To: design. Project kick-off: automatic wall scraping machine

Renovation crews still strip putty, lime wash and old paint by hand. They need a mains-powered machine that one person wheels to the wall, and that then scrapes upright strips under power. We plan 300 a year.

What it must do:
- Clear a strip at least 400 mm wide, at 1.5 m² a minute while cutting.
- Work from 300 mm above the floor to at least 2.3 m. Higher is welcome.
- Take off 1.5 to 3 mm in a pass, adjustable, and follow walls that wander 15 mm either way.
- Press on the wall with up to 40 N and stay standing, with a margin of 1.5 anywhere in its reach.

Where it must fit:
- Rooms with ceilings of 2.7 m, reached through doors 700 mm wide and 2.0 m high. It may come apart for the door.
- No more than 600 x 500 mm of floor, wheels included, when it stands at the wall.
- No more than 50 kg in all, since two people carry it upstairs.

Supply and safety:
- 220 V, 50 Hz, from a 10 A socket; 1,700 W in total.
- 30 mA residual-current protection and an emergency stop.
- A power cut must not let the cutting head drop, and nothing may restart by itself when power returns.

Surroundings: fine mineral dust, wet lime and putty, and a wet wipe-down at the end of each day.

The maker is a small metal workshop. It has no budget for moulds or press tools, and its deburring drum takes pieces up to 300 mm long. Anything longer has its edges finished another way.

The designer's answer:

**What the wall asks for**

At 1.5 m² a minute, a 450 mm strip needs a feed of 56 mm/s. The hardest load on the trolley is the wall pushing back at full height: 40 N at 2.31 m is 92 N m, and a margin of 1.5 makes that 139 N m. With 50 kg and 600 mm of floor, this will be the tightest requirement.

**Choosing the layout**

| Question | Option | Result |
|---|---|---|
| Lift | Carriage driven through a slot in the mast | Loses: a slotted 40 x 40 x 2 tube has about 1/270 of the closed tube's torsional stiffness, and dust reaches the screw |
| | Rope winch at the foot | Loses: two ropes need 13 turns each on a 45 mm drum, about 65 mm wide, outside the mast |
| | Screw inside the mast, ropes over the top | Chosen: closed tube, covered screw |
| Cutter drive | Motor in line with the drum | Loses: the motor reaches 257 + 165 = 422 mm to one side, which leaves about 190 mm of wall uncut beside a corner |
| | Motor behind the drum, with a belt | Chosen: head 570 mm wide |
| Cutters | Full-width bars | Lose: about 455 mm long, too long for the deburring drum |
| | Four sections of 116 mm bars | Chosen |

**Standing up to the push**

The rails make a frame 553 x 400 mm. Steel bars hidden in the rails and bearer add 6.6 kg low down. Adding up the pieces gives about 47 kg, an estimate, so the first machine must be weighed.

Free rear castors under the handle would resist 461 N x 0.26 m = 120 N m when they trail, but only 461 N x 0.19 m = 88 N m when turned forward, and the machine would tip at the top. So two welded straps hold each rear castor trailing, and the side rails run on behind the handle to set the wheels 51 mm further back, which uses the full 600 mm.

Even then 50 kg would give only 490 N x 0.311 m = 152 N m, short of the 157 N m that a reach of 2.62 m asks for. The upper buffer and trip collar therefore stop the drum 310 mm lower: 461 N x 0.311 m = 143 N m stands against 1.5 x 40 N x 2.31 m = 139 N m. That is only 3% to spare on estimates, so the first machine must be pulled backward with 60 N at that height. Below 46 kg it needs more ballast.

**Mast and lift**

The mast is 40 x 40 x 2 stainless tube. The 40 N acts 1.81 m above the stub in its foot: 72 N m / 3,670 mm³ = 20 MPa.

The carriage travels 1,490 mm. About 14 kg hangs on the ropes, and the teeth add 44 N downward, so the lift needs about 181 N plus friction. A 2.2 N m gear motor on a 25 mm lead at 60% gives 2π x 2.2 x 0.6 / 0.025 = 330 N; I rate it at 300 N. At 210 rpm it moves 88 mm/s.

The ropes pull the nut's slider upward, so the screw works in tension and cannot buckle. Its estimated whirling speed is 300 rpm. A steep screw can run back, so the motor has a spring-applied brake.

Four 28 mm rollers, 154 mm apart in height, guide the carriage. Head weight and cutting force make about 60 N m, or 400 N per roller level.

Behind the mast, a trip rod works both limit switches. It also stops the descent if the ropes go slack, for example when the head lands on a sill.

**An arm for floor and ceiling**

The arm is 268 mm long and clamps anywhere from 41° down to 50° up. The drum axis then reaches from 252 to 2,311 mm. One strip over the full height needs both settings, changed by spanner.

The clamp holds about 55 N m at a radius of 97 mm, or 570 N. An M8 bolt tightened to 10 kN holds 3,000 N on two faces at a friction of 0.15. The two 35 x 15 x 1.5 arm tubes see about 17 MPa.

**A head that follows the wall**

The head swings 14° each way on bronze bushes. Two springs of about 26 N/mm carry its weight at mid swing. With the arm at either end of its range, the drum can move about 20 mm toward the wall and 25 mm away. Near level the swing is mostly vertical, so the arm is worked steep.

Two 136.5 mm guide discs roll on the wall. Their hubs are 0.75 mm eccentric with eight positions, against a tooth radius of 70.5 mm. Re-indexed after each change of arm angle, they set at least 1.6 to 2.9 mm, and 1.5 to 3.0 mm with the arm at either end of its range.

**Cutting 457 mm without ridges**

Sixteen bars carry 192 carbide tips. The tips are 6.5 mm wide at 10 mm pitch, and alternate rows shift by 5 mm, so their tracks overlap. Neighbouring sections are turned 45° to let the bar ends overlap too.

The motor's 3,600 rpm through 22:26 teeth gives 3,050 rpm. About 1,000 W at the shaft is 3.1 N m, or 44 N at the tips. The belt pulls 3.1 / 0.0207 = 150 N. The teeth run upward at the wall, so their reaction keeps the ropes taut.

A block inside the belt's loop closes its nips but leaves the belt itself bare. So a fixed cover is screwed on over the block. It has the outline of the motor's fork arm, which shuts its back. Two screws hold cover and block, and both must come off to re-index the hub on that side. So the cutter is unplugged first, and both go back on before it runs.

**Making 300 a year without tools**

| Pieces | Material | Process | What it asks of the shape |
|---|---|---|---|
| Frame, handle, mast, arm | Stainless 304 tube | Saw, jig-drill; TIG-weld the frames | Mostly square cuts; sleeves where bolts would crush a tube |
| Carriage, cheeks, control box, castor straps | Stainless 304 sheet | Laser, bend | Flat outlines, few bends |
| Fork arms, mast cap | Aluminium 6061-T6 | Mill | Bearing seats bored from one face |
| Slider, rollers, sheave, belt cover | Acetal | Mill or turn | Bearing seats sized for press fits |
| Drum tube, journals, carriers, seats | Steel S355 | Saw, turn, laser, weld, nickel-plate | Bearing seats ground after welding, masked for plating |
| Cutter bars | 42CrMo4 | Laser, silver-solder the tips, nickel-plate | Flat bars, two screws each |
| Head bushes | Phosphor bronze | Turn | Seat and bore in one chucking |
| Head springs | Spring steel | Coil | A hook at each end |
| Ballast | Mild steel S235 | Saw, paint | Plain bars |

The arm tubes are 308 mm long, over the deburring limit, so their rounded ends get a 0.4 mm chamfer on the mill. Other pieces over 300 mm, such as frame tubes, mast, drum tube and ballast bars, are deburred by hand.

Motors, screw and nut, bearings, belt, pulleys, castors, switchgear and carbide tips are bought.

**Leads that survive taking it apart**

Motor, brake and limit switches share one eight-core lead in a conduit, with a sealed plug at the mast foot. The cutter has its own lead, plugged into an outlet on the control box. No lead runs inside the mast.

**Assembly and service**

1. Weld the base, strap the rear castors with their wheels out, fit ballast and plugs, and bolt on the handle.
2. Lower the screw and slider into the welded mast, then fit the foot bearing, cap and motor.
3. Tie both carriage halves round the mast; fit the sheave and ropes.
4. Stand the mast in its sockets and tighten four star knobs.
5. Weld, grind, plate and balance the drum; build the head and bolt on the arm.
6. Hang and wire the control box; test every stop.

For doors, the arm comes off first and then the mast lifts out. Each cutter bar changes with two screws.

**Check against the brief**

- Width 400 mm: met, 457 mm.
- 1.5 m² a minute: the lift allows 2.4; cutting in putty is to be tested.
- 300 mm to 2.3 m: met at mid swing, about 256 to 2,307 mm between the limit switches, with one arm change per strip. Where the wall lies 15 mm further off, the top drops to 2,290 mm: missed, so the stroke must grow by 11 mm.
- 1.5 to 3 mm deep: met, in steps: 70.5 - 68.25 ± 0.75 = 1.5 to 3.0 mm. With the arm at either end of its range they are 1.5, 1.7, 2.25, 2.8 and 3.0 mm. Hubs 1.5 mm eccentric with 136 mm discs would put only one step, 2.5 mm, within the depths asked for.
- Walls 15 mm out: travel met at both arm end settings, not near level. Pressure is missed: with the cutter idling, springs that balance the head at mid swing press at most over the 25 mm away, not all 30 mm. With the arm down, the teeth's reaction also swings the head off the wall. The springs' setting must be reworked for both; even pressure is to be tested.
- Margin of 1.5: missed at full cutting torque, which must be limited (see below). At 40 N it is not shown, as 143 N m against 139 N m at the top is too close for estimates; the 60 N pull is to be tested.
- 50 kg: the pieces add up to about 47.4 kg, which leaves 2.6 kg for the hood, wheel lock and any ballast; to be weighed with all of them.
- Floor: met by the base, 600 x 432 mm with castors trailing and brakes on. Above it, the control box reaches back to 643 mm from the rail fronts and the head is 570 mm wide; whether such overhangs count must be asked of the buyer.
- Doors: met, 432 mm wide and 1,000 mm high with arm and mast off.
- Ceiling 2.7 m: met by the mast, 2,548 mm standing and 2,643 mm while it is lifted out. At full stroke with the head swung up, the teeth reach about 2,400 mm; with the buffer and collar 310 mm higher they would reach 2,710 mm and hit the ceiling.
- Supply: 10 A met, 1,715 / 220 = 7.8 A, with a 30 mA breaker and emergency stop. 1,700 W missed: the cutter's 1,600 W and the lift's limit of 4.8 A x 24 V make 1,715 W before losses, so that limit must come down.
- Power cut: the brake's hold is to be tested; self-holding contacts prevent a restart.
- Dust and water: to be tested. A blackened drum and bare cutter bars would rust if left wet, so both are nickel-plated, with the drum's bearing seats masked. The bare head springs and the head pivot's blackened washers and disc springs must be coated too, and the head motor's open air slots need a shield.

Trade-offs, and what must change:
- Missed: with the arm up, full cutting torque can raise the wall force to 44 N x 0.162 m / 0.095 m = 75 N, and pivot friction adds to it while the wall pushes the head back. At the top that is 75 N x 2.31 m = 173 N m, against 143 N m from the weight and 29 N m from the teeth's downward reaction, so the front wheels can lift. A torque limit for the cutter has to be worked out.
- The machine tips at an estimated 6.5 to 8.5° with the carriage up and 15° with it down, so it is lowered before moving. Missed: a lock must hold the rear wheels unless the carriage is down or the mast is out, with a release held by hand for backing off a sill. How the carriage works this lock, on a mast that lifts out, has still to be worked out.
- Missed: there is no dust hood and no drum brake. The drum needs a hood with a vacuum port and a flap that is re-set at each change of arm angle, so that it is open only at the wall. Its shape and fixing have to be worked out, its mass counted and the drum's run-down timed. The model that follows has neither this hood nor the wheel lock, and both hold up its release.
- Below a quarter of the speed setting, a stalled lift may not trip. So a 22 kΩ resistor at the zero end of the 50 kΩ speed knob keeps the setting at 22 / 72 = 31% or more, which is 27 mm/s; the trip is to be tested there. One current-sensing resistor could pass its 150 °C limit under steady full current, so the lift board gets one of the same resistance and twice the power rating, whose heat is to be measured.

design.py (build123d, millimetres) builds the pieces and their assembly, and ends with product, the parts list, where each made piece names the folder of its shop programs. Part 1 of 4:

FILE: design.py
"""Automatic wall scraping machine: trolley, mast with screw-and-rope lift, tilting arm and sprung cutter head."""
import math
from collections import namedtuple

from build123d import *


Section = namedtuple("Section", "w h wall")  # box tube; its corner radius is wall + CORNER
Ring = namedtuple("Ring", "bore d length")  # bearing, spacer, sleeve or washer
CrossHole = namedtuple("CrossHole", "face z d across through reamed", defaults=(0, False, False))
Bracket = namedtuple("Bracket", "t foot rise width")  # an angle bent from sheet
Module = namedtuple("Module", "x width")  # on the top-hat rail
CORNER = 0.5
VENT = 3  # lets the air out of closed frame tubes while they are welded
LEAD_IN, EDGE = 0.5, 0.3
PITCH = {3: 0.5, 4: 0.7, 5: 0.8, 6: 1, 8: 1.25, 10: 1.5, 12: 1.75}
CLEAR = {3: 3.4, 4: 4.5, 5: 5.5, 6: 6.6, 8: 8.5}
FLATS = {3: 5.5, 4: 7, 5: 8, 6: 10, 8: 13, 10: 16, 12: 18}
WASHER = {4: Ring(4.3, 8, 0.8), 5: Ring(5.3, 10, 1), 8: Ring(8.4, 16, 1.6)}


def sleeved(face, z, bolt, ring, across=0):
    """A bolt hole in this wall of a tube, and in the other wall the hole for a sleeve that takes the bolt's squeeze."""
    opposite = {"+": "-", "-": "+"}[face[0]] + face[1]
    return [CrossHole(face, z, CLEAR[bolt], across), CrossHole(opposite, z, ring.d + 0.25, across)]


# ---- Trolley
BASE_L, BASE_W, RAIL_TOP = 551, 400, 160
RAIL = Section(30, 30, 1.5)
PLUG_HEAD = 2
RAIL_Y, RAIL_Z, DECK = (BASE_W - RAIL.w) / 2, RAIL_TOP - RAIL.h / 2, RAIL_TOP - RAIL.h
RAIL_L, INNER_W, REAR_X = BASE_L - PLUG_HEAD, BASE_W - 2 * RAIL.w, 485  # the side rails run on behind the handle, to the rear castors
REAR_RAIL_HOLES = [CrossHole("-Y", INNER_W / 2, VENT)]
MAST_X = 262
BEARER, BEARER_X, BEARER_L = Section(75, 25, 3), 250, BASE_W - 2 * PLUG_HEAD
BEARER_HOLES = [CrossHole("+Y", BEARER_L / 2 + s * 108, 8, MAST_X - BEARER_X) for s in (-1, 1)]
RAIL_WEIGHT, BEARER_WEIGHT, RAIL_WEIGHT_X = (25, 25, 330), (65, 18, 366), 17  # steel bars in the base, against the wall's push
POST, POST_Y, POST_L = Section(35, 35, 1.5), 76, 205
SOCKET, SOCKET_L = Section(45, 40, 2), 95
SOCKET_X = MAST_X - POST.w / 2 - SOCKET.wall + SOCKET.w / 2  # the knobs press the posts on the front wall
KNOB_HEIGHTS, KNOB_STUD = (17, 73), 20
PAD_L, PAD_W, PAD_T, KNOB_STRIP_T, PAD_Z = 80, 28, 5, 6, sum(KNOB_HEIGHTS) / 2  # they spread the knobs' force
SOCKET_HOLES = [CrossHole("+X", z, CLEAR[6]) for z in KNOB_HEIGHTS]
CASTOR_PLATE, CASTOR_IN = (82, 62, 2.5), 43
WHEEL_D, WHEEL_W, WHEEL_RIM, CASTOR_TRAIL, CASTOR_GAP = 100, 26, 76, 36, 34
PEDAL_AT = (-50, 0, -22)
CASTOR_HEADINGS = (150, 0, 65, 0)  # near front, near rear, far front, far rear
CASTOR_STRAP, CASTOR_STRAP_X = (15, 3, 30), -33  # two hold each rear castor trailing, against the wall's push

# ---- Handle
HANDLE_TOP, HANDLE_SEAM = 1000, 297
UPRIGHT, SPIGOT, BAR = Section(30, 30, 2), Section(25, 25, 2), Section(20, 20, 1.5)
HANDLE_STUB_L, UPRIGHT_L = HANDLE_SEAM - RAIL_TOP, HANDLE_TOP - PLUG_HEAD - HANDLE_SEAM
SPIGOT_Z, SPIGOT_L = 166, 200
SPIGOT_Y = RAIL_Y + (UPRIGHT.h - SPIGOT.h) / 2 - UPRIGHT.wall  # welded to the upright's outer wall
HANDLE_BOLT_Z = (182, 284)
HANDLE_SLEEVE = Ring(9, 14, UPRIGHT.h - UPRIGHT.wall - SPIGOT.wall)
HANDLE_STUB_HOLES = [hole for z in HANDLE_BOLT_Z for hole in sleeved("+Y", z - RAIL_TOP, 8, HANDLE_SLEEVE)]
SPIGOT_HOLES = [hole for z in HANDLE_BOLT_Z for hole in sleeved("+Y", z - SPIGOT_Z, 8, HANDLE_SLEEVE)]
TOP_BAR_Z, LOW_BAR_Z = 984, 855
BOX_BOLT_Y = (-155, 0)
TOP_BAR_HOLES = [CrossHole("-Y", INNER_W / 2, VENT)]
BAR_SLEEVE = Ring(6.4, 10, BAR.w - BAR.wall)
LOW_BAR_HOLES = [hole for y in BOX_BOLT_Y for hole in sleeved("-X", INNER_W / 2 - y, 6, BAR_SLEEVE)]
PLATE_T = 3
STAY_W, STAY_H, STAY_Y = 38, 160, 17
STAY_X, STAY_Z = REAR_X - BAR.w / 2 - STAY_W / 2, TOP_BAR_Z + BAR.h / 2 - STAY_H / 2
STAY_BOLT, STAY_SPARE_HOLES, LINK_PIVOT = 68, (48, -11), -70  # heights from the stay plate's middle
STAY_SPACER = Ring(9, 12, 2 * STAY_Y)
LINK_W, LINK_SPAN, LINK_END = 24, 72, 10
CONDUIT_D, CONDUIT_STANDOFF = 15, 16

# ---- Mast and its foot
MAST, MAST_Z, MAST_L = Section(40, 40, 2), 378, 2100  # it stands 2,548 high and lifts out under a ceiling of 2,650
SEAM_R, SEAM_DEPTH = 8, 1  # groove for the bead of the tube's seam, which is turned to the rear
MAST_TOP = MAST_Z + MAST_L
STUB, STUB_Z, STUB_L = Section(35, 35, 3), 294, 206
STUB_X = MAST_X - (MAST.w - STUB.w) / 2 + MAST.wall  # welded to the mast's front wall
STUB_BACK = STUB_X + STUB.w / 2
STRUT_SLOPE, STRUT_GAP = 23, POST_Y - (POST.h + STUB.h) / 2
STRUT_L = STRUT_GAP / math.cos(math.radians(STRUT_SLOPE))
STRUT_Z = DECK + POST_L - POST.w / 2 / math.cos(math.radians(STRUT_SLOPE)) + STRUT_GAP * math.tan(math.radians(STRUT_SLOPE))
STRUT_HOLES = [CrossHole("-X", 30, VENT)]
SHELF_Z, SHELF_W, MOTOR_PILOT, MOTOR_BOLTS = 235, 68, 36, 50
BUFFER_D, BUFFER_H, LOW_BUFFER_Z, STUD_FLANGE = 28, 10, 392, 0.8
GREASE_D = 6
BLOCK_SCREW_Z = 303

# ---- Carriage
CARRIAGE_Z, STROKE = 1074, 1490  # the teeth reach 2,380 with the arm up; over 70 higher, the margin against the wall's push falls below 1.5
PLATE_Y, PLATE_HALF = 22, 92
FRONT_PLATE_X, REAR_PLATE_X = (-148, -19), (20, 63)
ROLLER, ROLLER_Z, ROLLER_SETTING = Ring(18, 28, 40), 77, 2  # the rear rollers are set to the mast in slots
ROLLER_X = (MAST.w + ROLLER.d) / 2
B608, B626, B688, B6000, B6002, B6805 = Ring(8, 22, 7), Ring(6, 19, 6), Ring(8, 16, 5), Ring(10, 26, 8), Ring(15, 32, 9), Ring(25, 37, 7)
ROLLER_SEAT, SHEAVE_SEAT = B608.d - 0.08, B626.d - 0.08  # press fits in acetal
FORK_SEAT, RING_SEAT = B6002.d - 0.015, B6805.d - 0.015  # N7, in aluminium
ROLLER_SPACER = Ring(8.2, 12, ROLLER.length - 2 * B608.length)
ROLLER_SHIM = Ring(8.1, 12, PLATE_Y - ROLLER.length / 2)
SLOT_R, SLOT_W, TILT_UP = 97, 10.5, 50
TILT_DOWN = 41  # keeps the teeth 12 off the rails, with the carriage on its buffer and the head swung back
FRONT_SPARE_HOLE, REAR_SPARE_HOLES = (-86, 56), [(56, 77), (44, 50), (56, 25)]
ANGLE = Bracket(2.5, 30, 23, 76)
FRONT_ANGLE_X, REAR_ANGLE_X, TIE_RISE = -21, 41, 14
TIE_SLEEVE = Ring(6.4, 10, REAR_ANGLE_X - FRONT_ANGLE_X)
SIDE_ROLLER = Ring(10.2, 14, TIE_SLEEVE.length - 1)
TIE_Y, TIE_Z = (MAST.h + SIDE_ROLLER.d) / 2, PLATE_HALF + TIE_RISE
TIE_HOLES = [(s * TIE_Y, TIE_RISE, CLEAR[6]) for s in (-1, 1)]
CARRIAGE_HALF = PLATE_HALF + ANGLE.rise
LIFT_DOWN = LOW_BUFFER_Z + BUFFER_D / 2 + CARRIAGE_HALF - CARRIAGE_Z
LIFT_UP = LIFT_DOWN + STROKE
TOP_BUFFER_Z = CARRIAGE_Z + LIFT_UP + CARRIAGE_HALF + BUFFER_D / 2

# ---- Lift drive inside the mast
SCREW_D, SCREW_LEAD, SCREW_END_D, SCREW_Z, SHAFT_FLAT = 14, 25, 8, 255.5, 0.8
COUPLING, COUPLING_Z, COUPLING_SCREWS = Ring(SCREW_END_D, 31, 31), 239.5, (8, 23)
BLOCK_D, BLOCK_COLLAR, BLOCK_L, BLOCK_BORE, BLOCK_SEAT = 34, 13, 31, 18, 11
BLOCK_SPIGOT, BLOCK_Z = 2 * (STUB_BACK - STUB.wall - MAST_X), STUB_Z - BLOCK_COLLAR
CLIP_T, CLIP_GROOVE_W, BORE_GROOVE_D, SHAFT_GROOVE_D = 1.2, 1.3, 27.2, 23.9  # DIN 472 26 and DIN 471 25
THRUST_Z = BLOCK_Z + BLOCK_SEAT - B6000.length
THRUST_SHIM = Ring(10.1, 14, 1)
LEAD_NUT, LEAD_NUT_FLATS = Ring(SCREW_D + 0.1, 22, 28), 19
NUT_POCKET, NUT_POCKET_DEPTH = (LEAD_NUT.d + 0.2, LEAD_NUT_FLATS + 0.2, 5.5), LEAD_NUT.length + 0.2
SLIDER_W, SLIDER_H, SLIDER_CORNER, SLIDER_BORE = 34.8, 38, 5, 16  # the raw tube's bore is 35.2 at the least
NUT_KEEPER, NUT_KEEPER_T, NUT_KEEPER_SCREWS, NUT_KEEPER_TAP = (22, 34, 5), 2, [(0, -13.5), (0, 13.5)], 10
SLIDER_Z = STUB_Z + STUB_L + 20 + LIFT_UP
ROPE_D, ROPE_IN, ROPE_OUT, ROPE_HOLE, ROPE_YS = 2, -14, 31, 3.5, (-3.5, 3.5)  # two ropes; either holds the head alone
ROPE_HOLES = [(ROPE_IN, y) for y in ROPE_YS]
FERRULE = Ring(ROPE_D, 6, 8)
CAP_SPIGOT, CAP_DEPTH, CAP_T, CAP_CORNER = 35.1, 20, 4, 6
CAP_SEAT, CAP_FLOAT = B688.d + 0.03, 1.5  # the top bearing slides, to take up the welded mast's length
CAP_SEAT_DEPTH, TOP_BEARING_Z = B688.length + 2 * CAP_FLOAT, MAST_TOP - CAP_DEPTH + CAP_FLOAT
CAP_SCREW_X, CAP_SCREW_DROP, CAP_TAP_DEPTH, CAP_DRILL_DEPTH = 7, 7, 9.5, 11.5
SHEAVE, SHEAVE_CLIP, SHEAVE_CLIP_GROOVE_W = Ring(15, 49, 13), Ring(16, 20, 1), 1.1  # DIN 472 19
SHEAVE_PITCH_D, SHEAVE_X, SHEAVE_RISE, SHEAVE_GROOVE = ROPE_OUT - ROPE_IN, (ROPE_OUT + ROPE_IN) / 2, 31, 2.4
SHEAVE_SPACER = Ring(6.4, 10, (MAST.h - B626.length) / 2)
ROPE_KEEPER, SHEAVE_CHEEK_T, SHEAVE_CHEEK_DROP = Ring(6.4, 10, MAST.h), 2, 18
KEEPER_RISE = SHEAVE_RISE + (SHEAVE.d + ROPE_KEEPER.d) / 2 + 1
ANCHOR, ANCHOR_Z, ANCHOR_HOLE = (16, 20, 5), 103, 2.5
MAST_HOLES = [
    CrossHole("-Y", LOW_BUFFER_Z - MAST_Z, GREASE_D),
    *[CrossHole("-Y", MAST_L - CAP_SCREW_DROP, CLEAR[5], s * CAP_SCREW_X, through=True) for s in (-1, 1)],
]
STUB_HOLES = [
    CrossHole("-Y", LOW_BUFFER_Z - STUB_Z, GREASE_D),
    CrossHole("+X", BLOCK_SCREW_Z - STUB_Z, CLEAR[4]),
]

# ---- Trip gear behind the mast
# A rod hangs on a lever whose feeler leans on the taut ropes; its striker floats between two switches at the mast's foot.
# The carriage lifts it by the upper collar, which is set just short of the upper buffer, and that stops the way up.
# The carriage pushes it down by the lower collar, or it sinks by its own 5 N once the ropes carry under a third of the head: that stops the way down.
TRIP_D, TRIP_X, TRIP_Y, TRIP_BEND = 6, 62, 56, 12
SWITCH, SWITCH_HOLES, PLUNGER_X = (27.8, 15.9, 10.3), [(-11.1, 5.15), (11.1, -5.15)], 9  # size V3
SWITCH_TRAVEL, TRIP_GAP, TRIP_PUSHED = 6, 2, 7.5  # a switch opens after 1, so 4.5 before the carriage meets its buffer
SWITCH_REACH, TRIP_TRAVEL = SWITCH[1] / 2 + SWITCH_TRAVEL, TRIP_GAP + SWITCH_TRAVEL
COLLAR = Ring(TRIP_D, 12, 8)  # DIN 705
STRIKER_L, STRIKER_W, STRIKER_T, STRIKER_END, STRIKER_BORE, STRIKER_Z = 21, 13, 8, 8, TRIP_D + 0.1, 352
EAR_W, EAR_HOLE = 18, 8
LOW_COLLAR_Z = CARRIAGE_Z + LIFT_DOWN + PLATE_HALF + TRIP_PUSHED - COLLAR.length
TOP_COLLAR_Z = CARRIAGE_Z + LIFT_UP + PLATE_HALF + ANGLE.t - TRIP_PUSHED
LEVER_T, LEVER_W, LEVER_LEG, LEVER_Y, LEVER_PLAY = 12, 20, 14, 7.3, 0.3
LEVER_ARM, LEVER_SLOT = TRIP_X - SHEAVE_X, 2
TRIP_L = MAST_TOP + SHEAVE_RISE - STRIKER_Z + STRIKER_T / 2
TRIP_HOOK = TRIP_Y - LEVER_Y + LEVER_PLAY + COLLAR.length + 1
FEELER, FEELER_DROP, ROPE_BOW = Ring(5.3, 12, 15), 35, 2
FEELER_AT = (ROPE_OUT - ROPE_BOW + (ROPE_D + FEELER.d) / 2 - SHEAVE_X, -FEELER_DROP)
GUIDE, GUIDE_RISE, GUIDE_BORE, GUIDE_END, GUIDE_SCREWS = (40, 12, 15), 48, TRIP_D + 0.5, 6, (-26, -12)
SWITCH_BRACKET_Y, SWITCH_BRACKET_Z, SWITCH_X = TRIP_Y - GUIDE[2] / 2, 344, 24
SWITCH_BRACKET = Bracket(2.5, TRIP_X - MAST.w / 2, 44, 112)
SWITCH_RISES = [STRIKER_Z - SWITCH_BRACKET_Z + s * (STRIKER_T / 2 + TRIP_GAP + SWITCH_REACH) for s in (-1, 1)]
SWITCH_SCREWS = [(SWITCH_X + x, rise - s * y) for s, rise in zip((-1, 1), SWITCH_RISES) for x, y in SWITCH_HOLES]
BRACKET_GUIDE_SCREWS = [(SWITCH_BRACKET.foot + x, GUIDE_RISE) for x in GUIDE_SCREWS]
MAST_SOCKET_AT, MAST_SOCKET_D, MAST_SOCKET_BACK, MAST_PLUG_L = (SWITCH_X, -38), 17, 12, 50
MAST_SOCKET_HOLE = (*MAST_SOCKET_AT, MAST_SOCKET_D + 0.2)

# ---- Arm
ARM_TILT, ARM_L, ARM_END_R = 40, 268, 20
ARM_TUBE = Section(35, 15, 1.5)
ARM_EDGE = 0.4  # chamfer round the tubes' ends
ARM_IN = PLATE_Y + PLATE_T
ARM_OUT = ARM_IN + ARM_TUBE.h
CRUSH_SLEEVE, POST_SLEEVE, STOP_SLEEVE = [Ring(bore, d, ARM_TUBE.h - ARM_TUBE.wall) for bore, d in ((9, 16), (8.4, 12), (6.4, 10))]
BRIDGE_SLEEVE, ARM_SPACER = Ring(5.4, 8, ARM_TUBE.w - ARM_TUBE.wall), Ring(9, 20, 2 * PLATE_Y)
BRIDGE_AT, BRIDGE_W = 170, 34
PIN_D, HEAD_END_PLAY = 16, 0.5
CHEEK_T, BUSH_D, BUSH_FLANGE = 4, 20, Ring(PIN_D + 0.05, 26, 1)  # the bore closes to size when the bush is pressed in
BUSH_SEAT = BUSH_D + 0.055  # press fit
BUSH_Y = ARM_OUT + HEAD_END_PLAY
CHEEK_Y = BUSH_Y + BUSH_FLANGE.length
CHEEK_OUT = CHEEK_Y + CHEEK_T
FRICTION_WASHER, DISC_SPRING, DISC_SPRING_T = Ring(16.2, 30, 1.5), Ring(16.3, 31.5, 1.1), 0.8  # 680 N a side damp the swing with 2 N m
PIN_SHOULDER = CHEEK_OUT + FRICTION_WASHER.length + DISC_SPRING.length
PIVOT_WASHER, PIVOT_STUD_L, PIVOT_SLEEVE_Y = Ring(11, 34, 3), 130, ARM_IN + ARM_TUBE.wall  # the sleeves clamp the tubes' inner walls on the boss
PIVOT_BOSS, PIVOT_SLEEVE = Ring(11, 20, 2 * ARM_IN), Ring(10.2, PIN_D - 0.05, PIN_SHOULDER - PIVOT_SLEEVE_Y)
STOP_R, STOP_SLOT_W = 24, 10.5
ARM_POST, CHEEK_POST, SPRING_Y, POST_HEAD_Y = (-155, 8), (35, 15), 57, 61.5
SPRING_D, SPRING_WIRE, SPRING_COILS, SPRING_STRETCH = 20, 3.5, 13, 5.2  # 26 N/mm each
CHEEK_TIE, CHEEK_SPACER = (31, 32), Ring(6.4, 10, 2 * CHEEK_Y)
CHEEK_WINDOW, CHEEK_WINDOW_AT, CHEEK_SPARE_HOLE = (17, 9), (-9, 31), (19, 22)
NEAR_ARM_HOLES, FAR_ARM_HOLES = [[
    *sleeved(inner, 0, 8, CRUSH_SLEEVE), *sleeved(inner, SLOT_R, 8, CRUSH_SLEEVE),
    *sleeved(outer, -ARM_POST[0], 8, POST_SLEEVE, ARM_POST[1]),
    *sleeved(outer, ARM_L - STOP_R, 6, STOP_SLEEVE),
    *sleeved("-X", BRIDGE_AT, 5, BRIDGE_SLEEVE),
    CrossHole(outer, 80, 8, 3, through=True),
    CrossHole(inner, ARM_L, PIVOT_SLEEVE.bore), CrossHole(outer, ARM_L, PIN_D, reamed=True),
    CrossHole("+X", 45, 6),
] for inner, outer in (("+Y", "-Y"), ("-Y", "+Y"))]

# ---- Head; x runs from its pivot back along the arm
HEAD_SAG, HEAD_SWING, DRUM_X = 4, 14, -132
CROSS_BAR, CROSS_BAR_X, END_PLATE_T = Section(25, 40, 2), -44.5, 6
FORK_Y, FORK_T, FORK_W, FORK_END_R, FORK_SCREW_Z, FORK_BORE = 245, 12, 54, 29, 11, 26
FORK_SCREWS = [(CROSS_BAR_X - DRUM_X, s * FORK_SCREW_Z) for s in (-1, 1)]
DOWEL_D, DOWEL_L, DOWEL_X, DOWEL_DEPTH = 4, 12, 7, 7.5  # two in each end plate line the bearing seats up
FORK_DOWELS = [(CROSS_BAR_X - DRUM_X + s * DOWEL_X, 0) for s in (-1, 1)]
IDLE_SEAT_DEPTH = B6002.length + 0.8  # the near bearing finds its own depth in the welded fork
FORK_OUT, CROSS_BAR_L = FORK_Y + FORK_T, 2 * (FORK_Y - END_PLATE_T)
CROSS_BAR_BACK = CROSS_BAR_X + CROSS_BAR.w / 2
BELT_PITCH, BELT_W, BELT_TEETH, MOTOR_TEETH, DRUM_TEETH, BELT_CENTRES = 5, 15, 84, 22, 26, 150  # HTD 420-5M-15
BELT_BACK, BELT_LAND, PULLEY_FLANGE = 1.17, 0.57, 2.5
MOTOR_X, MOTOR_PAD_R, MOTOR_SCREW_R, MOTOR_BOSS, BELT_SLACK = DRUM_X + BELT_CENTRES, 38, 27, 24, 4
MOTOR_SLOT, MOTOR_SCREW_ANGLES, MOTOR_TAP = MOTOR_BOSS + 0.4, (45, 135, 225, 315), 14
GUARD_T, GUARD_INSET, GUARD_SCREWS, GUARD_POCKET = 32, 4, [(55, 0), (112, 0)], Ring(0, 12, 6.5)
GUARD_GAPS = (1, 1.5)  # to the flanges of the drum's and the motor's pulley
GUARD_STEP = Ring(0, 64, 3)  # over the index screws' heads
COVER_WALL, COVER_GAP = 3, 0.3  # the belt's cover rests on the nip guard, its rim just off the motor arm
PULLEY_W, DRUM_SHIM, PULLEY_WASHER = 20, Ring(15.1, 20, 2), Ring(6.4, 17, 3)
PULLEY_Y = FORK_OUT + 2 * DRUM_SHIM.length
MOTOR_SHAFT_D, KEY_L, DRUM_KEY, MOTOR_KEY = 12, 14, (5, 3), (4, 2.5)  # DIN 6885 width and depth in the shaft
DRUM_TUBE, DRUM_TUBE_SEAT = Ring(19, 25, 428), Ring(0, 19.5, 27)  # its ends are reamed for the journals
JOURNAL_SPIGOT = Ring(0, DRUM_TUBE_SEAT.d - 0.03, 25)
IDLE_CENTRE, DRIVE_CENTRE = 5, 7.5  # the welded drum is ground and balanced between these centres
SHAFT_NECK, SHAFT_BODY, SHAFT_THREAD, SHAFT_NEAR_END, SHAFT_TAP = 18, 220, 12, 275, 16
SHAFT_SHOULDER, SHAFT_JOURNAL_END, SHAFT_FAR_END = FORK_OUT - B6002.length, FORK_OUT + 1.5, PULLEY_Y + PULLEY_W - 0.5
SECTIONS, SECTION_PITCH, ROWS, DRUM_PHASE = 4, 112, 4, 54
TIP_R, CUTTER_L, CUTTER_ROOT, CUTTER_T = 70.5, 116, 37, 3
TIP, TIP_RELIEF, TOOTH_R = (6.5, 8, 2), 15, TIP_R - 1.5  # a carbide tip is brazed on the leading face of each tooth
TEETH, TOOTH_GAP, TOOTH_DEPTH = 12, 4, 11.5
TOOTH_PITCH = (CUTTER_L + TOOTH_GAP) / TEETH  # each row's teeth follow the gaps of the row before
CUTTER_SCREW_R, CUTTER_SCREW_SPAN = 46, 66
SEAT_L, SEAT_W, SEAT_T = 86, 18, 6
CARRIER_T, CARRIER_R, CARRIER_SPAN = 4, 34, 40
DISC_D, DISC_BORE, WINDOW_R, WINDOW_ANGLE, DISC_PHASE = 136.5, 35, (28, 47), 58, -9  # the bore passes the spread DIN 471 25 clip, 34.2
ECCENTRIC, HUB_FLANGE, HUB_SHOULDER, HUB_L, INDEX_R, INDEX_HOLES = 0.75, Ring(18.6, 63, 8), Ring(0, 28, 4), 22.5, 27, 8
INDEX_ANGLE = 180 / INDEX_HOLES  # two screws hold each hub in any of its places, for a cut 1.5 to 3 deep
HUB_SPIGOT = Ring(0, FORK_BORE - 0.06, 2.5)
DISC_RING, DISC_SCREW_R, DISC_COUNTERSINK = Ring(DISC_BORE, 52, 8), 22.5, 6.8
DISC_Y = FORK_Y - HUB_FLANGE.length - HUB_SHOULDER.length

# ---- Control box; x across the machine, y up, z from its front wall to the lid
BOX_W, BOX_H, BOX_D, BOX_T = 200, 110, 115, 1.5  # stiff enough to be tumbled
BOX_Y, BOX_Z, BOX_FLOOR = -69, 852, BOX_T - BOX_H / 2
BOX_OPENING, GASKET_T, GASKET_SQUEEZE = (186, 86), 2, 0.6
LID_Z = BOX_D + PLATE_T + GASKET_T - GASKET_SQUEEZE
PANEL_HOLE, GLAND_HOLE, POT_HOLE, STANDOFF_HOLE, OUTLET_HOLE = 22.3, 16.2, 7.2, 4.2, 36
POT_AT, BUTTONS_AT = (78, 38), [(44, 42), (1, 42), (-36, 42), (-78, 56)]  # x and z on the top
NEAR_GLANDS, FAR_GLAND = [(-12, 80), (-38, 86)], (38, 26)  # y and z on the sides
LID_SCREWS = [(x, y) for x in (-88, 0, 88) for y in (-49, 49)]
SUPPLY, SUPPLY_AT, SUPPLY_HOLES = (103, 62, 40), (-25, 42), (78, 40)
RAIL_AT, RAIL_LENGTH, RAIL_SCREWS = (70.5, -1, 49), 46, 30  # the modules face the lid
RAIL_BRACKET, RAIL_BRACKET_SCREW = Bracket(2.5, 24, 64, RAIL_LENGTH), 16
BREAKER, CONTACTOR, HOLDING = Module(-13.5, 18), Module(4.5, 18), Module(18, 9)
MODULE_HALF, POLE, POWER_ROW, COIL_ROW, POWER_ENTRY, COIL_ENTRY = 41, 4, 35, 27, 30, 42  # their terminals
WINDOW_AT, WINDOW, WINDOW_SCREWS = (RAIL_AT[0] + BREAKER.x, RAIL_AT[1]), (22, 46), 66  # over the breaker
EARTH_AT, LID_EARTH_AT, STOP_AT = (-50, 100), (-77, -25), (-77, 20)
OUTLET_AT, OUTLET_SCREWS = (-17, 24), 48  # y and z on the far side
BOARD, BOARD_AT, BOARD_HOLES, STANDOFF_L = (108, 78, 1.6), (-8, 0), (100, 70), 8
BOARD_SOCKETS = {"J1": (-45, -12), "J2": (-45, 4), "J3": (-38, 34), "J4": (9, 34), "J5": (-25, 34), "J6": (-10, 34), "J7": (30, 34), "J8": (-37, 25)}

BASE_UP = (Align.CENTER, Align.CENTER, Align.MIN)
TOP_DOWN = (Align.CENTER, Align.CENTER, Align.MAX)
SIDES = (-1, 1)  # near, far
FACES = {"+X": Vector(1, 0, 0), "-X": Vector(-1, 0, 0), "+Y": Vector(0, 1, 0), "-Y": Vector(0, -1, 0)}


# ======================================================================== shared features

def polar(r, degrees):
    return r * math.cos(math.radians(degrees)), r * math.sin(math.radians(degrees))


def hole_mouth(section, hole):
    """Where a cross hole enters a tube, the face's normal, and the tube's width that way."""
    normal = FACES[hole.face]
    width = section.w if normal.X else section.h
    offset = Vector(0, hole.across, hole.z) if normal.X else Vector(hole.across, 0, hole.z)
    return offset + normal * width / 2, normal, width


def tube(section, length, holes=(), start=0):
    with BuildPart() as part:
        with BuildSketch(Plane.XY.offset(start)):
            RectangleRounded(section.w, section.h, section.wall + CORNER)
            RectangleRounded(section.w - 2 * section.wall, section.h - 2 * section.wall, CORNER, mode=Mode.SUBTRACT)
        extrude(amount=length)
        for hole in holes:
            mouth, normal, width = hole_mouth(section, hole)
            with Locations(Plane(mouth, z_dir=normal)):
                Cylinder(hole.d / 2, width if hole.through else section.wall + 1, align=TOP_DOWN, mode=Mode.SUBTRACT)
    return part.part


def sleeve(ring, edge=0):
    with BuildPart() as part:
        Cylinder(ring.d / 2, ring.length, align=BASE_UP)
        Hole(ring.bore / 2)
        if edge:
            chamfer(part.edges().filter_by(GeomType.CIRCLE), edge)
    return part.part


def bar(size):
    with BuildPart() as part:
        Box(*size, align=BASE_UP)
    return part.part


def bracket(shape, foot_holes=(), upright_holes=()):
    """The foot lies along +x on z = 0, with holes (x, y, d); the upright's outer face is x = 0, with holes (y, z, d)."""
    t, foot, rise, width = shape
    with BuildPart() as angle:
        with BuildSketch(Plane.XZ):
            with Locations((foot, rise)):
                RectangleRounded(2 * foot, 2 * rise, 2 * t)
                RectangleRounded(2 * (foot - t), 2 * (rise - t), t, mode=Mode.SUBTRACT)
            Rectangle(foot, rise, align=Align.MIN, mode=Mode.INTERSECT)
        extrude(amount=width / 2, both=True)
        for x, y, d in foot_holes:
            with Locations((x, y)):
                Hole(d / 2)
        for y, z, d in upright_holes:
            with Locations(Plane((0, y, z), z_dir=(1, 0, 0))):
                Hole(d / 2)
    return angle.part


def rims(part, *wanted):
    """The circular edges with these (diameter, z)."""
    return [e for e in part.edges().filter_by(GeomType.CIRCLE)
            if any(abs(2 * e.radius - d) < 1e-3 and abs(e.arc_center.Z - z) < 1e-3 for d, z in wanted)]


def arc_slot(radius, width, middle, half):
    with BuildSketch() as slot:
        with BuildLine() as path:
            CenterArc((0, 0), radius, middle - half, 2 * half)
        SlotArc(path.wire(), width)
    return slot.sketch


def slot_half_angle(swing, radius, width, pin):
    """Half the slot's arc, so that a pin with play meets its end after this swing."""
    return swing - math.degrees((width - pin) / 2 / radius)


# ======================================================================== trolley and handle

def make_side_rail():
    return tube(RAIL, RAIL_L)


def make_rear_rail():
    return tube(RAIL, INNER_W, REAR_RAIL_HOLES)


def make_bearer():
    return tube(BEARER, BEARER_L, BEARER_HOLES)


def make_rail_weight():
    return bar(RAIL_WEIGHT)


def make_bearer_weight():
    return bar(BEARER_WEIGHT)


def make_castor_strap():
    return bar(CASTOR_STRAP)


def make_socket():
    return tube(SOCKET, SOCKET_L, SOCKET_HOLES)


def make_knob_strip():
    with BuildPart() as strip:
        with BuildSketch():
            RectangleRounded(PAD_L, PAD_W, 3)
            with Locations(*[(z - PAD_Z, 0) for z in KNOB_HEIGHTS]):
                Circle(6 / 2, mode=Mode.SUBTRACT)
        extrude(amount=KNOB_STRIP_T)
    return strip.part


def make_handle_sleeve():
    return sleeve(HANDLE_SLEEVE)


def make_handle_stub():
    return tube(UPRIGHT, HANDLE_STUB_L, HANDLE_STUB_HOLES)


def make_upright():
    return tube(UPRIGHT, UPRIGHT_L)


def make_spigot():
    return tube(SPIGOT, SPIGOT_L, SPIGOT_HOLES)


def make_top_bar():
    return tube(BAR, INNER_W, TOP_BAR_HOLES)


def make_lower_bar():
    return tube(BAR, INNER_W, LOW_BAR_HOLES)


def make_bar_sleeve():
    return sleeve(BAR_SLEEVE)


def make_stay_plate():
    with BuildPart() as plate:
        with BuildSketch() as outline:
            Rectangle(STAY_W, STAY_H)
            fillet(outline.vertices().group_by(Axis.X)[0], 3)
            with Locations((0, STAY_BOLT)):
                Circle(CLEAR[8] / 2, mode=Mode.SUBTRACT)
            with Locations(*[(0, y) for y in (*STAY_SPARE_HOLES, LINK_PIVOT)]):
                Circle(CLEAR[6] / 2, mode=Mode.SUBTRACT)
        extrude(amount=PLATE_T)
    return plate.part


def make_stay_spacer():
    return sleeve(STAY_SPACER)


def make_hanging_link():
    with BuildPart() as link:
        with BuildSketch():
            with Locations((0, -LINK_SPAN / 2)):
                RectangleRounded(LINK_W, LINK_SPAN + 2 * LINK_END, 4)
            with Locations((0, 0), (0, -LINK_SPAN)):
                Circle(CLEAR[6] / 2, mode=Mode.SUBTRACT)
        extrude(amount=PLATE_T)
    return link.part


# ======================================================================== mast and lift drive

def make_foot_post():
    return tube(POST, POST_L)


def make_post_pad():
    with BuildPart() as pad:
        with BuildSketch():
            RectangleRounded(PAD_L, PAD_W, 3)
        extrude(amount=PAD_T)
    return pad.part


def make_foot_strut():
    sine, cosine = polar(1, 90 - STRUT_SLOPE)
    with BuildPart() as strut:
        add(tube(POST, STRUT_L + POST.w, STRUT_HOLES, start=-POST.w / 2))
        split(bisect_by=Plane((0, 0, 0), z_dir=(sine, 0, cosine)), keep=Keep.TOP)
        split(bisect_by=Plane((0, 0, STRUT_L), z_dir=(sine, 0, cosine)), keep=Keep.BOTTOM)
    return strut.part


def make_mast_stub():
    return tube(STUB, STUB_L, STUB_HOLES)


def make_mast():
    return tube(MAST, MAST_L, MAST_HOLES)


def make_motor_shelf():
    with BuildPart() as shelf:
        with BuildSketch() as outline:
            Rectangle(SHELF_W, SHELF_W)
            Rectangle(POST.w - 4, 2 * POST_Y - POST.h)
            fillet(outline.vertices().filter_by(lambda v: abs(v.Y) < SHELF_W / 2 + 1), 6)
            Circle(MOTOR_PILOT / 2 + 1, mode=Mode.SUBTRACT)  # wide holes let the motor line up with the screw
            with GridLocations(MOTOR_BOLTS, MOTOR_BOLTS, 2, 2):
                Circle(CLEAR[6] / 2, mode=Mode.SUBTRACT)
        extrude(amount=PLATE_T)
    return shelf.part


def make_coupling():
    with BuildPart() as coupling:
        add(sleeve(COUPLING, LEAD_IN))
        with Locations(*[Plane((0, 0, z), z_dir=(-1, 0, 0)) for z in COUPLING_SCREWS]):
            Cylinder(6 / 2, COUPLING.d, align=BASE_UP, mode=Mode.SUBTRACT)
    return coupling.part


def make_bearing_block():
    with BuildPart() as block:
        Cylinder(BLOCK_D / 2, BLOCK_COLLAR, align=BASE_UP)
        Cylinder(BLOCK_SPIGOT / 2, BLOCK_L, align=BASE_UP)
        Hole(BLOCK_BORE / 2)
        Cylinder(B6000.d / 2, BLOCK_SEAT, align=BASE_UP, mode=Mode.SUBTRACT)  # H7 seat of a 6000 bearing
        chamfer(rims(block, (B6000.d, 0), (BLOCK_D, 0), (BLOCK_SPIGOT, BLOCK_L)), LEAD_IN)
        with Locations((0, 0, BLOCK_SEAT - B6000.length)):
            Cylinder(BORE_GROOVE_D / 2, CLIP_GROOVE_W, align=TOP_DOWN, mode=Mode.SUBTRACT)
        with Locations(Plane((0, 0, BLOCK_SCREW_Z - BLOCK_Z), z_dir=(1, 0, 0))):
            Cylinder(4 / 2, BLOCK_D, align=BASE_UP, mode=Mode.SUBTRACT)
    return block.part


def in_mast_outline(width, corner):
    with BuildSketch() as outline:
        Rectangle(width, width)
        chamfer(outline.vertices(), corner)
        with Locations((width / 2 + SEAM_R - SEAM_DEPTH, 0)):
            Circle(SEAM_R, mode=Mode.SUBTRACT)
    return outline.sketch


def make_slider():
    outline = in_mast_outline(SLIDER_W, SLIDER_CORNER)
    with BuildPart() as slider:
        extrude(outline, amount=SLIDER_H)
        with BuildSketch(Plane.XY.offset(SLIDER_H)):  # keys the nut by its flats
            RectangleRounded(*NUT_POCKET)
        extrude(amount=-NUT_POCKET_DEPTH, mode=Mode.SUBTRACT)
        Hole(SLIDER_BORE / 2)
        with Locations(*ROPE_HOLES):
            Hole(ROPE_HOLE / 2)
        with Locations(*[(*at, SLIDER_H) for at in NUT_KEEPER_SCREWS]):
            Hole(3 / 2, NUT_KEEPER_TAP)
            Hole(2.5 / 2, NUT_KEEPER_TAP + 2)
    return slider.part


def make_nut_keeper():
    with BuildPart() as keeper:
        with BuildSketch():
            RectangleRounded(*NUT_KEEPER)
            Circle(SLIDER_BORE / 2, mode=Mode.SUBTRACT)
            with Locations(*NUT_KEEPER_SCREWS):
                Circle(CLEAR[3] / 2, mode=Mode.SUBTRACT)
        extrude(amount=NUT_KEEPER_T)
    return keeper.part


def make_mast_cap():
    """Built spigot up; z = 0 is the face that lies on the mast's end."""
    spigot = in_mast_outline(CAP_SPIGOT, CAP_CORNER)
    with BuildPart() as cap:
        with BuildSketch():
            RectangleRounded(MAST.w, MAST.h - 0.6, MAST.wall + CORNER)
        extrude(amount=-CAP_T)
        extrude(spigot, amount=CAP_DEPTH)
        with Locations((0, 0, CAP_DEPTH)):
            Hole(CAP_SEAT / 2, CAP_SEAT_DEPTH)  # seat of a 688 bearing
        chamfer(rims(cap, (CAP_SEAT, CAP_DEPTH)), LEAD_IN)
        with Locations(*ROPE_HOLES):
            Hole(ROPE_HOLE / 2)
        with Locations(*[Plane((a * CAP_SCREW_X, b * CAP_SPIGOT / 2, CAP_SCREW_DROP), z_dir=(0, b, 0)) for a in SIDES for b in SIDES]):
            Cylinder(5 / 2, CAP_TAP_DEPTH, align=TOP_DOWN, mode=Mode.SUBTRACT)
            Cylinder(4.2 / 2, CAP_DRILL_DEPTH, align=TOP_DOWN, mode=Mode.SUBTRACT)
    return cap.part


def make_sheave():
    with BuildPart() as sheave:
        Cylinder(SHEAVE.d / 2, SHEAVE.length)
        Hole(SHEAVE.bore / 2)
        with Locations((0, 0, -B626.length / 2)):
            Cylinder(SHEAVE_SEAT / 2, SHEAVE.length, align=BASE_UP, mode=Mode.SUBTRACT)  # seat of a 626 bearing
        with Locations((0, 0, B626.length / 2)):
            Cylinder(SHEAVE_CLIP.d / 2, SHEAVE_CLIP_GROOVE_W, align=BASE_UP, mode=Mode.SUBTRACT)
        chamfer(rims(sheave, (SHEAVE_SEAT, SHEAVE.length / 2)), LEAD_IN)
        with BuildSketch(Plane.XZ):
            with Locations(*[((SHEAVE_PITCH_D - ROPE_D) / 2 + 5, y) for y in ROPE_YS]):
                SlotOverall(10, SHEAVE_GROOVE)
        revolve(axis=Axis.Z, mode=Mode.SUBTRACT)
    return sheave.part


def make_sheave_spacer():
    return sleeve(SHEAVE_SPACER)


def make_rope_keeper():
    return sleeve(ROPE_KEEPER)


def make_sheave_cheek():
    """The origin is the middle of the mast's end."""
    with BuildPart() as cheek:
        with BuildSketch():
            with Locations((0, -SHEAVE_CHEEK_DROP)):
                RectangleRounded(MAST.w, SHEAVE_CHEEK_DROP + KEEPER_RISE + 8.5, 6, align=(Align.CENTER, Align.MIN))
            with Locations((SHEAVE_X, SHEAVE_RISE), (SHEAVE_X, KEEPER_RISE)):
                Circle(CLEAR[6] / 2, mode=Mode.SUBTRACT)
            with Locations(*[(s * CAP_SCREW_X, -CAP_SCREW_DROP) for s in SIDES]):
                Circle(CLEAR[5] / 2, mode=Mode.SUBTRACT)
        extrude(amount=SHEAVE_CHEEK_T)
    return cheek.part


# ======================================================================== trip gear

def make_trip_rod():
    """The origin is its lower end; the hook points to -y."""
    with BuildPart() as rod:
        with BuildLine(Plane.YZ):
            FilletPolyline((0, 0), (0, TRIP_L), (-TRIP_HOOK, TRIP_L), radius=TRIP_BEND)
        with BuildSketch():
            Circle(TRIP_D / 2)
        sweep()
    return rod.part


def make_slack_lever():
    """It turns on the sheave's spacer, at the origin."""
    with BuildPart() as lever:
        with BuildSketch() as outline:
            with Locations((LEVER_ARM / 2, 0)):
                SlotCenterToCenter(LEVER_ARM, LEVER_W)
            with Locations((FEELER_AT[0], -FEELER_DROP / 2)):
                SlotCenterToCenter(FEELER_DROP, LEVER_LEG, rotation=90)
            fillet(outline.vertices().filter_by(lambda v: abs(v.Y + LEVER_W / 2) < 1e-3 and abs(v.X - FEELER_AT[0]) < LEVER_LEG), 6)
            Circle((SHEAVE_SPACER.d + LEVER_PLAY) / 2, mode=Mode.SUBTRACT)
            with Locations((LEVER_ARM, 0)):
                SlotCenterToCenter(LEVER_SLOT, TRIP_D + LEVER_PLAY, mode=Mode.SUBTRACT)
        extrude(amount=LEVER_T)
        with Locations(FEELER_AT):
            Hole(5 / 2)
    return lever.part


def make_rope_feeler():
    return sleeve(FEELER)


def make_striker():
    with BuildPart() as striker:
        with Locations((STRIKER_END - STRIKER_L / 2, 0)):
            Box(STRIKER_L, STRIKER_W, STRIKER_T, align=BASE_UP)
        Hole(STRIKER_BORE / 2)
        with Locations(Plane((0, 0, STRIKER_T / 2), z_dir=(1, 0, 0))):
            Cylinder(4 / 2, STRIKER_L, align=BASE_UP, mode=Mode.SUBTRACT)
    return striker.part


def make_rod_guide():
    """z = 0 lies on the bracket; the rod runs along y."""
    length, height, thickness = GUIDE
    with BuildPart() as guide:
        with Locations((GUIDE_END - length / 2, 0)):
            Box(length, height, thickness, align=BASE_UP)
        with Locations(Plane((0, 0, thickness / 2), z_dir=(0, 1, 0))):
            Hole(GUIDE_BORE / 2)
        with Locations(*[(x, 0) for x in GUIDE_SCREWS]):
            Hole(CLEAR[4] / 2)
    return guide.part


def make_switch_bracket():
    return bracket(SWITCH_BRACKET, [MAST_SOCKET_HOLE, *[(*at, 3) for at in SWITCH_SCREWS], *[(*at, 4) for at in BRACKET_GUIDE_SCREWS]])


# ======================================================================== carriage

def make_slotted_plate():
    front, rear = FRONT_PLATE_X
    slot = arc_slot(SLOT_R, SLOT_W, 180 + (TILT_DOWN - TILT_UP) / 2, slot_half_angle((TILT_DOWN + TILT_UP) / 2, SLOT_R, SLOT_W, 8))
    with BuildPart() as plate:
        with BuildSketch() as outline:
            with Locations(((front + rear) / 2, 0)):
                Rectangle(rear - front, 2 * PLATE_HALF)
            fillet(outline.vertices().group_by(Axis.X)[0], 12)
            with Locations((-ROLLER_X, 0)):
                add(slot, mode=Mode.SUBTRACT)
            with Locations(FRONT_SPARE_HOLE, *[(-ROLLER_X, z) for z in (-ROLLER_Z, 0, ROLLER_Z)]):
                Circle(CLEAR[8] / 2, mode=Mode.SUBTRACT)
        extrude(amount=PLATE_T)
    return plate.part


def make_rear_plate():
    front, rear = REAR_PLATE_X
    with BuildPart() as plate:
        with BuildSketch():
            with Locations(((front + rear) / 2, 0)):
                RectangleRounded(rear - front, 2 * PLATE_HALF, 2)
            with Locations(*[(ROLLER_X, s * ROLLER_Z) for s in SIDES]):
                SlotCenterToCenter(ROLLER_SETTING, CLEAR[8], mode=Mode.SUBTRACT)
            with Locations(*REAR_SPARE_HOLES):
                Circle(7.5 / 2, mode=Mode.SUBTRACT)
        extrude(amount=PLATE_T)
    return plate.part


def make_tie_angle():
    return bracket(ANGLE, upright_holes=TIE_HOLES)


def trip_ear():
    """It runs along the trip rod and meets its collars."""
    with BuildSketch() as ear:
        with Locations((TRIP_X - REAR_ANGLE_X, TRIP_Y)):
            Rectangle(EAR_W, TRIP_Y, align=(Align.CENTER, Align.MAX))
            Circle(EAR_W / 2)
            Circle(EAR_HOLE / 2, mode=Mode.SUBTRACT)
    return ear.sketch


def make_anchor_angle():
    plain, ear = make_tie_angle(), trip_ear()
    with BuildPart() as angle:
        add(plain)
        extrude(ear, amount=ANGLE.t)
    return angle.part


def make_roller():
    with BuildPart() as roller:
        add(sleeve(ROLLER))
        with Locations((0, 0, 0), (0, 0, ROLLER.length - B608.length)):
            Cylinder(ROLLER_SEAT / 2, B608.length, align=BASE_UP, mode=Mode.SUBTRACT)  # seats of two 608 bearings
        chamfer(rims(roller, *[(d, z) for d in (ROLLER_SEAT, ROLLER.d) for z in (0, ROLLER.length)]), LEAD_IN)
    return roller.part


def make_roller_spacer():
    return sleeve(ROLLER_SPACER)


def make_tie_sleeve():
    return sleeve(TIE_SLEEVE)


def make_side_roller():
    return sleeve(SIDE_ROLLER)


def make_rope_anchor():
    """The ropes pass at x = 0; the rear edge is welded to the anchor angle."""
    length, width, thickness = ANCHOR
    with BuildPart() as anchor:
        with BuildSketch() as outline:
            with Locations((REAR_ANGLE_X - ROPE_OUT - length / 2, 0)):
                Rectangle(length, width)
            fillet(outline.vertices().group_by(Axis.X)[0], 3)
        extrude(amount=thickness)
        with Locations(*[(0, y) for y in ROPE_YS]):
            Hole(ANCHOR_HOLE / 2)
    return anchor.part


def thread_lead(d):
    return round(0.7 * PITCH[d], 1)


def thread_relief(d):
    """The groove at the end of a turned thread, after DIN 76."""
    return Ring(round(d - 1.5 * PITCH[d], 1), d + 1, round(1.7 * PITCH[d], 1))


# ======================================================================== arm

def arm_tube(holes):
    stock = tube(ARM_TUBE, ARM_L + 2 * ARM_END_R + 2, holes, start=-ARM_END_R - 1)
    with BuildPart() as arm:
        with BuildSketch(Plane.XZ):
            with Locations((0, ARM_L / 2)):
                SlotCenterToCenter(ARM_L, 2 * ARM_END_R, rotation=90)
        extrude(amount=ARM_TUBE.h / 2, both=True)
        chamfer(arm.edges().filter_by(Plane.XZ), ARM_EDGE)
        add(stock, mode=Mode.INTERSECT)
    return arm.part


def make_near_arm_tube():
    return arm_tube(NEAR_ARM_HOLES)


def make_far_arm_tube():
    return arm_tube(FAR_ARM_HOLES)


def make_post_sleeve():
    return sleeve(POST_SLEEVE)


def make_stop_sleeve():
    return sleeve(STOP_SLEEVE)


def make_bridge_sleeve():
    return sleeve(BRIDGE_SLEEVE)


def make_crush_sleeve():
    return sleeve(CRUSH_SLEEVE)


def make_arm_spacer():
    return sleeve(ARM_SPACER)


def make_arm_bridge():
    with BuildPart() as bridge:
        with BuildSketch():
            RectangleRounded(BRIDGE_W, 2 * ARM_OUT + 2, 2)
            with GridLocations(0, ARM_IN + ARM_OUT, 1, 2):
                Circle(CLEAR[5] / 2, mode=Mode.SUBTRACT)
        extrude(amount=PLATE_T)
    return bridge.part


def make_pivot_boss():
    return sleeve(PIVOT_BOSS)


def make_pivot_sleeve():
    return sleeve(PIVOT_SLEEVE, EDGE)


def make_head_bush():
    length = BUSH_FLANGE.length + CHEEK_T
    with BuildPart() as bush:
        Cylinder(BUSH_FLANGE.d / 2, BUSH_FLANGE.length, align=BASE_UP)
        Cylinder(BUSH_SEAT / 2, length, align=BASE_UP)
        Hole(BUSH_FLANGE.bore / 2)
        chamfer(rims(bush, (BUSH_SEAT, length), (BUSH_FLANGE.bore, length)), EDGE)
    return bush.part


def make_head_spring():
    return sleeve(Ring(SPRING_D - 2 * SPRING_WIRE, SPRING_D, SPRING_L))


# ======================================================================== head

INDEX_SCREWS = [polar(INDEX_R, s * INDEX_ANGLE) for s in SIDES]


def make_cross_bar():
    return tube(CROSS_BAR, CROSS_BAR_L)


def make_end_plate():
    with BuildPart() as plate:
        with BuildSketch():
            RectangleRounded(CROSS_BAR.w, CROSS_BAR.h, CROSS_BAR.wall + CORNER)
            with GridLocations(0, 2 * FORK_SCREW_Z, 1, 2):
                Circle(6 / 2, mode=Mode.SUBTRACT)
            with GridLocations(2 * DOWEL_X, 0, 2, 1):
                Circle(DOWEL_D / 2, mode=Mode.SUBTRACT)
        extrude(amount=END_PLATE_T)
    return plate.part

def make_cheek():
    slot = arc_slot(STOP_R, STOP_SLOT_W, -HEAD_SAG, slot_half_angle(HEAD_SWING, STOP_R, STOP_SLOT_W, 10))
    with BuildPart() as cheek:
        with BuildSketch() as outline:
            Polygon((CROSS_BAR_BACK, -17), (0, -22), (30, -22), (47, 6), (47, 36), (8, 54), (-22, 43), (CROSS_BAR_BACK, 17), align=None)
            fillet(outline.vertices().filter_by(lambda v: v.X > CROSS_BAR_BACK + 1), 10)
            Circle(BUSH_D / 2, mode=Mode.SUBTRACT)
            add(slot, mode=Mode.SUBTRACT)
            with Locations(CHEEK_POST):
                Circle(8 / 2, mode=Mode.SUBTRACT)
            with Locations(CHEEK_TIE):
                Circle(CLEAR[6] / 2, mode=Mode.SUBTRACT)
            with Locations(CHEEK_SPARE_HOLE):
                Circle(CLEAR[8] / 2, mode=Mode.SUBTRACT)
            with Locations(CHEEK_WINDOW_AT):
                SlotOverall(*CHEEK_WINDOW, mode=Mode.SUBTRACT)
        extrude(amount=CHEEK_T)
    return cheek.part


def make_cheek_spacer():
    return sleeve(CHEEK_SPACER)


def fork_outline(with_motor, inset=0):
    """Seen along the drum's axis, which is the origin."""
    half = FORK_W / 2 - inset
    with BuildSketch() as outline:
        Circle(FORK_END_R - inset)
        Rectangle(BELT_CENTRES if with_motor else CROSS_BAR_BACK - DRUM_X, 2 * half, align=(Align.MIN, Align.CENTER))
        if with_motor:
            with Locations((BELT_CENTRES, 0)):
                Circle(MOTOR_PAD_R - inset)
        necks = outline.vertices().filter_by(lambda v: abs(abs(v.Y) - half) < 1e-3 and (with_motor or v.X < FORK_END_R))
        fillet(necks, 15)
    return outline.sketch


def fork_arm(with_motor):
    outline = fork_outline(with_motor)
    with BuildPart() as arm:
        extrude(outline, amount=FORK_T)
        with Locations((0, 0, FORK_T)):
            CounterBoreHole(FORK_BORE / 2, FORK_SEAT / 2, B6002.length if with_motor else IDLE_SEAT_DEPTH)  # seat of a 6002 bearing
        chamfer(rims(arm, (FORK_SEAT, FORK_T)), LEAD_IN)
        with Locations(*FORK_SCREWS):
            Hole(CLEAR[6] / 2)
        with Locations(*INDEX_SCREWS):
            Hole(CLEAR[4] / 2)
        with Locations(*FORK_DOWELS):
            Cylinder(DOWEL_D / 2, DOWEL_DEPTH, align=BASE_UP, mode=Mode.SUBTRACT)
            Cylinder(DOWEL_D / 2 - 0.1, DOWEL_DEPTH + 0.5, align=BASE_UP, mode=Mode.SUBTRACT)
        if with_motor:
            with BuildSketch(), Locations((BELT_CENTRES, 0)):  # slots to tighten the belt
                SlotCenterToCenter(BELT_SLACK, MOTOR_SLOT)
                with Locations(*[polar(MOTOR_SCREW_R, a) for a in MOTOR_SCREW_ANGLES]):
                    SlotCenterToCenter(BELT_SLACK, CLEAR[5])
            extrude(amount=FORK_T, mode=Mode.SUBTRACT)
            with Locations(*GUARD_SCREWS):
                Hole(5 / 2)
    return arm.part


def make_fork_arm():
    return fork_arm(False)


def make_motor_arm():
    return fork_arm(True)


def make_nip_guard():
    """It fills the belt's loop from flange to flange, so that no finger gets between belt and pulley."""
    at_drum, at_motor = pitch_radius(DRUM_TEETH) - GUARD_INSET, pitch_radius(MOTOR_TEETH) - GUARD_INSET
    with BuildPart() as guard:
        with BuildSketch():
            Polygon((0, -at_drum), (BELT_CENTRES, -at_motor), (BELT_CENTRES, at_motor), (0, at_drum), align=None)
            for x, teeth, gap in zip((0, BELT_CENTRES), (DRUM_TEETH, MOTOR_TEETH), GUARD_GAPS):
                with Locations((x, 0)):
                    Circle(pitch_radius(teeth) - BELT_LAND + PULLEY_FLANGE + gap, mode=Mode.SUBTRACT)
            with Locations(*GUARD_SCREWS):
                Circle(CLEAR[5] / 2, mode=Mode.SUBTRACT)
        extrude(amount=GUARD_T)
        with Locations(*FORK_SCREWS):
            Cylinder(GUARD_POCKET.d / 2, GUARD_POCKET.length, align=BASE_UP, mode=Mode.SUBTRACT)
        Cylinder(GUARD_STEP.d / 2, GUARD_STEP.length, align=BASE_UP, mode=Mode.SUBTRACT)
    return guard.part


def make_belt_cover():
    """It has the motor arm's outline; z = 0 is its rim."""
    outline, hollow = fork_outline(True), fork_outline(True, COVER_WALL)
    with BuildPart() as cover:
        extrude(outline, amount=GUARD_T - COVER_GAP + COVER_WALL)
        extrude(hollow, amount=GUARD_T - COVER_GAP, mode=Mode.SUBTRACT)
        with Locations(*GUARD_SCREWS):
            Hole(CLEAR[5] / 2)
    return cover.part


def make_drum_tube():
    with BuildPart() as drum:
        add(sleeve(DRUM_TUBE))
        with Locations((0, 0, 0), (0, 0, DRUM_TUBE.length)):
            Cylinder(DRUM_TUBE_SEAT.d / 2, 2 * DRUM_TUBE_SEAT.length, mode=Mode.SUBTRACT)
    return drum.part


def centre_hole(d, z):
    with BuildPart() as cone:
        with Locations((0, 0, z)):
            Cone(0, d / 2, d / 2, align=TOP_DOWN)
    return cone.part


def journal(seat_end):
    """z is the distance from the drum's middle."""
    collar = DRUM_TUBE.length / 2
    with BuildPart() as stub:
        with Locations((0, 0, collar)):
            Cylinder(JOURNAL_SPIGOT.d / 2, JOURNAL_SPIGOT.length, align=TOP_DOWN)
            Cylinder(DRUM_TUBE.d / 2, SHAFT_BODY - collar, align=BASE_UP)
            Cylinder(SHAFT_NECK / 2, SHAFT_SHOULDER - collar, align=BASE_UP)
            Cylinder(B6002.bore / 2, seat_end - collar, align=BASE_UP)  # k6 seat of a 6002 bearing
        chamfer(rims(stub, (B6002.bore, seat_end), (JOURNAL_SPIGOT.d, collar - JOURNAL_SPIGOT.length)), LEAD_IN)
    return stub.part


def make_idle_journal():
    relief = thread_relief(SHAFT_THREAD)
    groove = sleeve(relief)
    with BuildPart() as stub:
        add(journal(SHAFT_JOURNAL_END))
        with Locations((0, 0, SHAFT_JOURNAL_END)):
            Cylinder(SHAFT_THREAD / 2, SHAFT_NEAR_END - SHAFT_JOURNAL_END, align=BASE_UP)
            add(groove, mode=Mode.SUBTRACT)
        chamfer(rims(stub, (SHAFT_THREAD, SHAFT_NEAR_END)), thread_lead(SHAFT_THREAD))
        add(centre_hole(IDLE_CENTRE, SHAFT_NEAR_END), mode=Mode.SUBTRACT)
    return stub.part


def make_drive_journal():
    with BuildPart() as stub:
        add(journal(SHAFT_FAR_END))
        with Locations((0, 0, SHAFT_FAR_END)):
            Hole(6 / 2, SHAFT_TAP)
            Hole(5 / 2, SHAFT_TAP + 4)
        add(centre_hole(DRIVE_CENTRE, SHAFT_FAR_END), mode=Mode.SUBTRACT)
        with BuildSketch(Plane.YZ.offset(B6002.bore / 2)):
            with Locations((0, PULLEY_Y + PULLEY_W / 2)):
                SlotOverall(KEY_L, DRUM_KEY[0], rotation=90)
        extrude(amount=-DRUM_KEY[1], mode=Mode.SUBTRACT)
    return stub.part


def make_carrier():
    back, reach = -CUTTER_T - SEAT_T, CUTTER_ROOT + SEAT_W - 1
    with BuildPart() as carrier:
        with BuildSketch():
            Circle(CARRIER_R)
            with PolarLocations(0, ROWS):
                Polygon((10, back), (10, -30), (reach, back - 7), (reach, back), align=None)
            Circle(DRUM_TUBE.d / 2 + 0.1, mode=Mode.SUBTRACT)
        extrude(amount=CARRIER_T)
    return carrier.part


def make_cutter_seat():
    """y is the distance from the drum's axis."""
    with BuildPart() as seat:
        with BuildSketch():
            with Locations((0, CUTTER_ROOT + SEAT_W / 2)):
                RectangleRounded(SEAT_L, SEAT_W, 2)
            with Locations(*[(s * CUTTER_SCREW_SPAN / 2, CUTTER_SCREW_R) for s in SIDES]):
                Circle(6 / 2, mode=Mode.SUBTRACT)
        extrude(amount=SEAT_T)
    return seat.part


def make_cutter_bar():
    """y is the distance from the drum's axis, z = 0 the leading face."""
    with BuildPart() as cutter:
        with BuildSketch() as outline:
            with Locations((0, CUTTER_ROOT)):
                Rectangle(CUTTER_L, TOOTH_R - CUTTER_ROOT, align=(Align.CENTER, Align.MIN))
            fillet(outline.vertices().group_by(Axis.Y)[0], 3)
            with Locations((0, TOOTH_R)), GridLocations(TOOTH_PITCH, 0, TEETH - 1, 1):
                SlotOverall(2 * TOOTH_DEPTH, TOOTH_GAP, rotation=90, mode=Mode.SUBTRACT)
            with Locations(*[(s * CUTTER_SCREW_SPAN / 2, CUTTER_SCREW_R) for s in SIDES]):
                Circle(CLEAR[6] / 2, mode=Mode.SUBTRACT)
        extrude(amount=CUTTER_T)
    return cutter.part


def make_carbide_tip():
    """y = 0 is its edge; its back lies on z = 0."""
    width, height, thickness = TIP
    with BuildPart() as tip:
        with BuildSketch(Plane.YZ):
            Polygon((-height, -thickness), (0, -thickness), (-thickness * math.tan(math.radians(TIP_RELIEF)), 0), (-height, 0), align=None)
        extrude(amount=width / 2, both=True)
    return tip.part
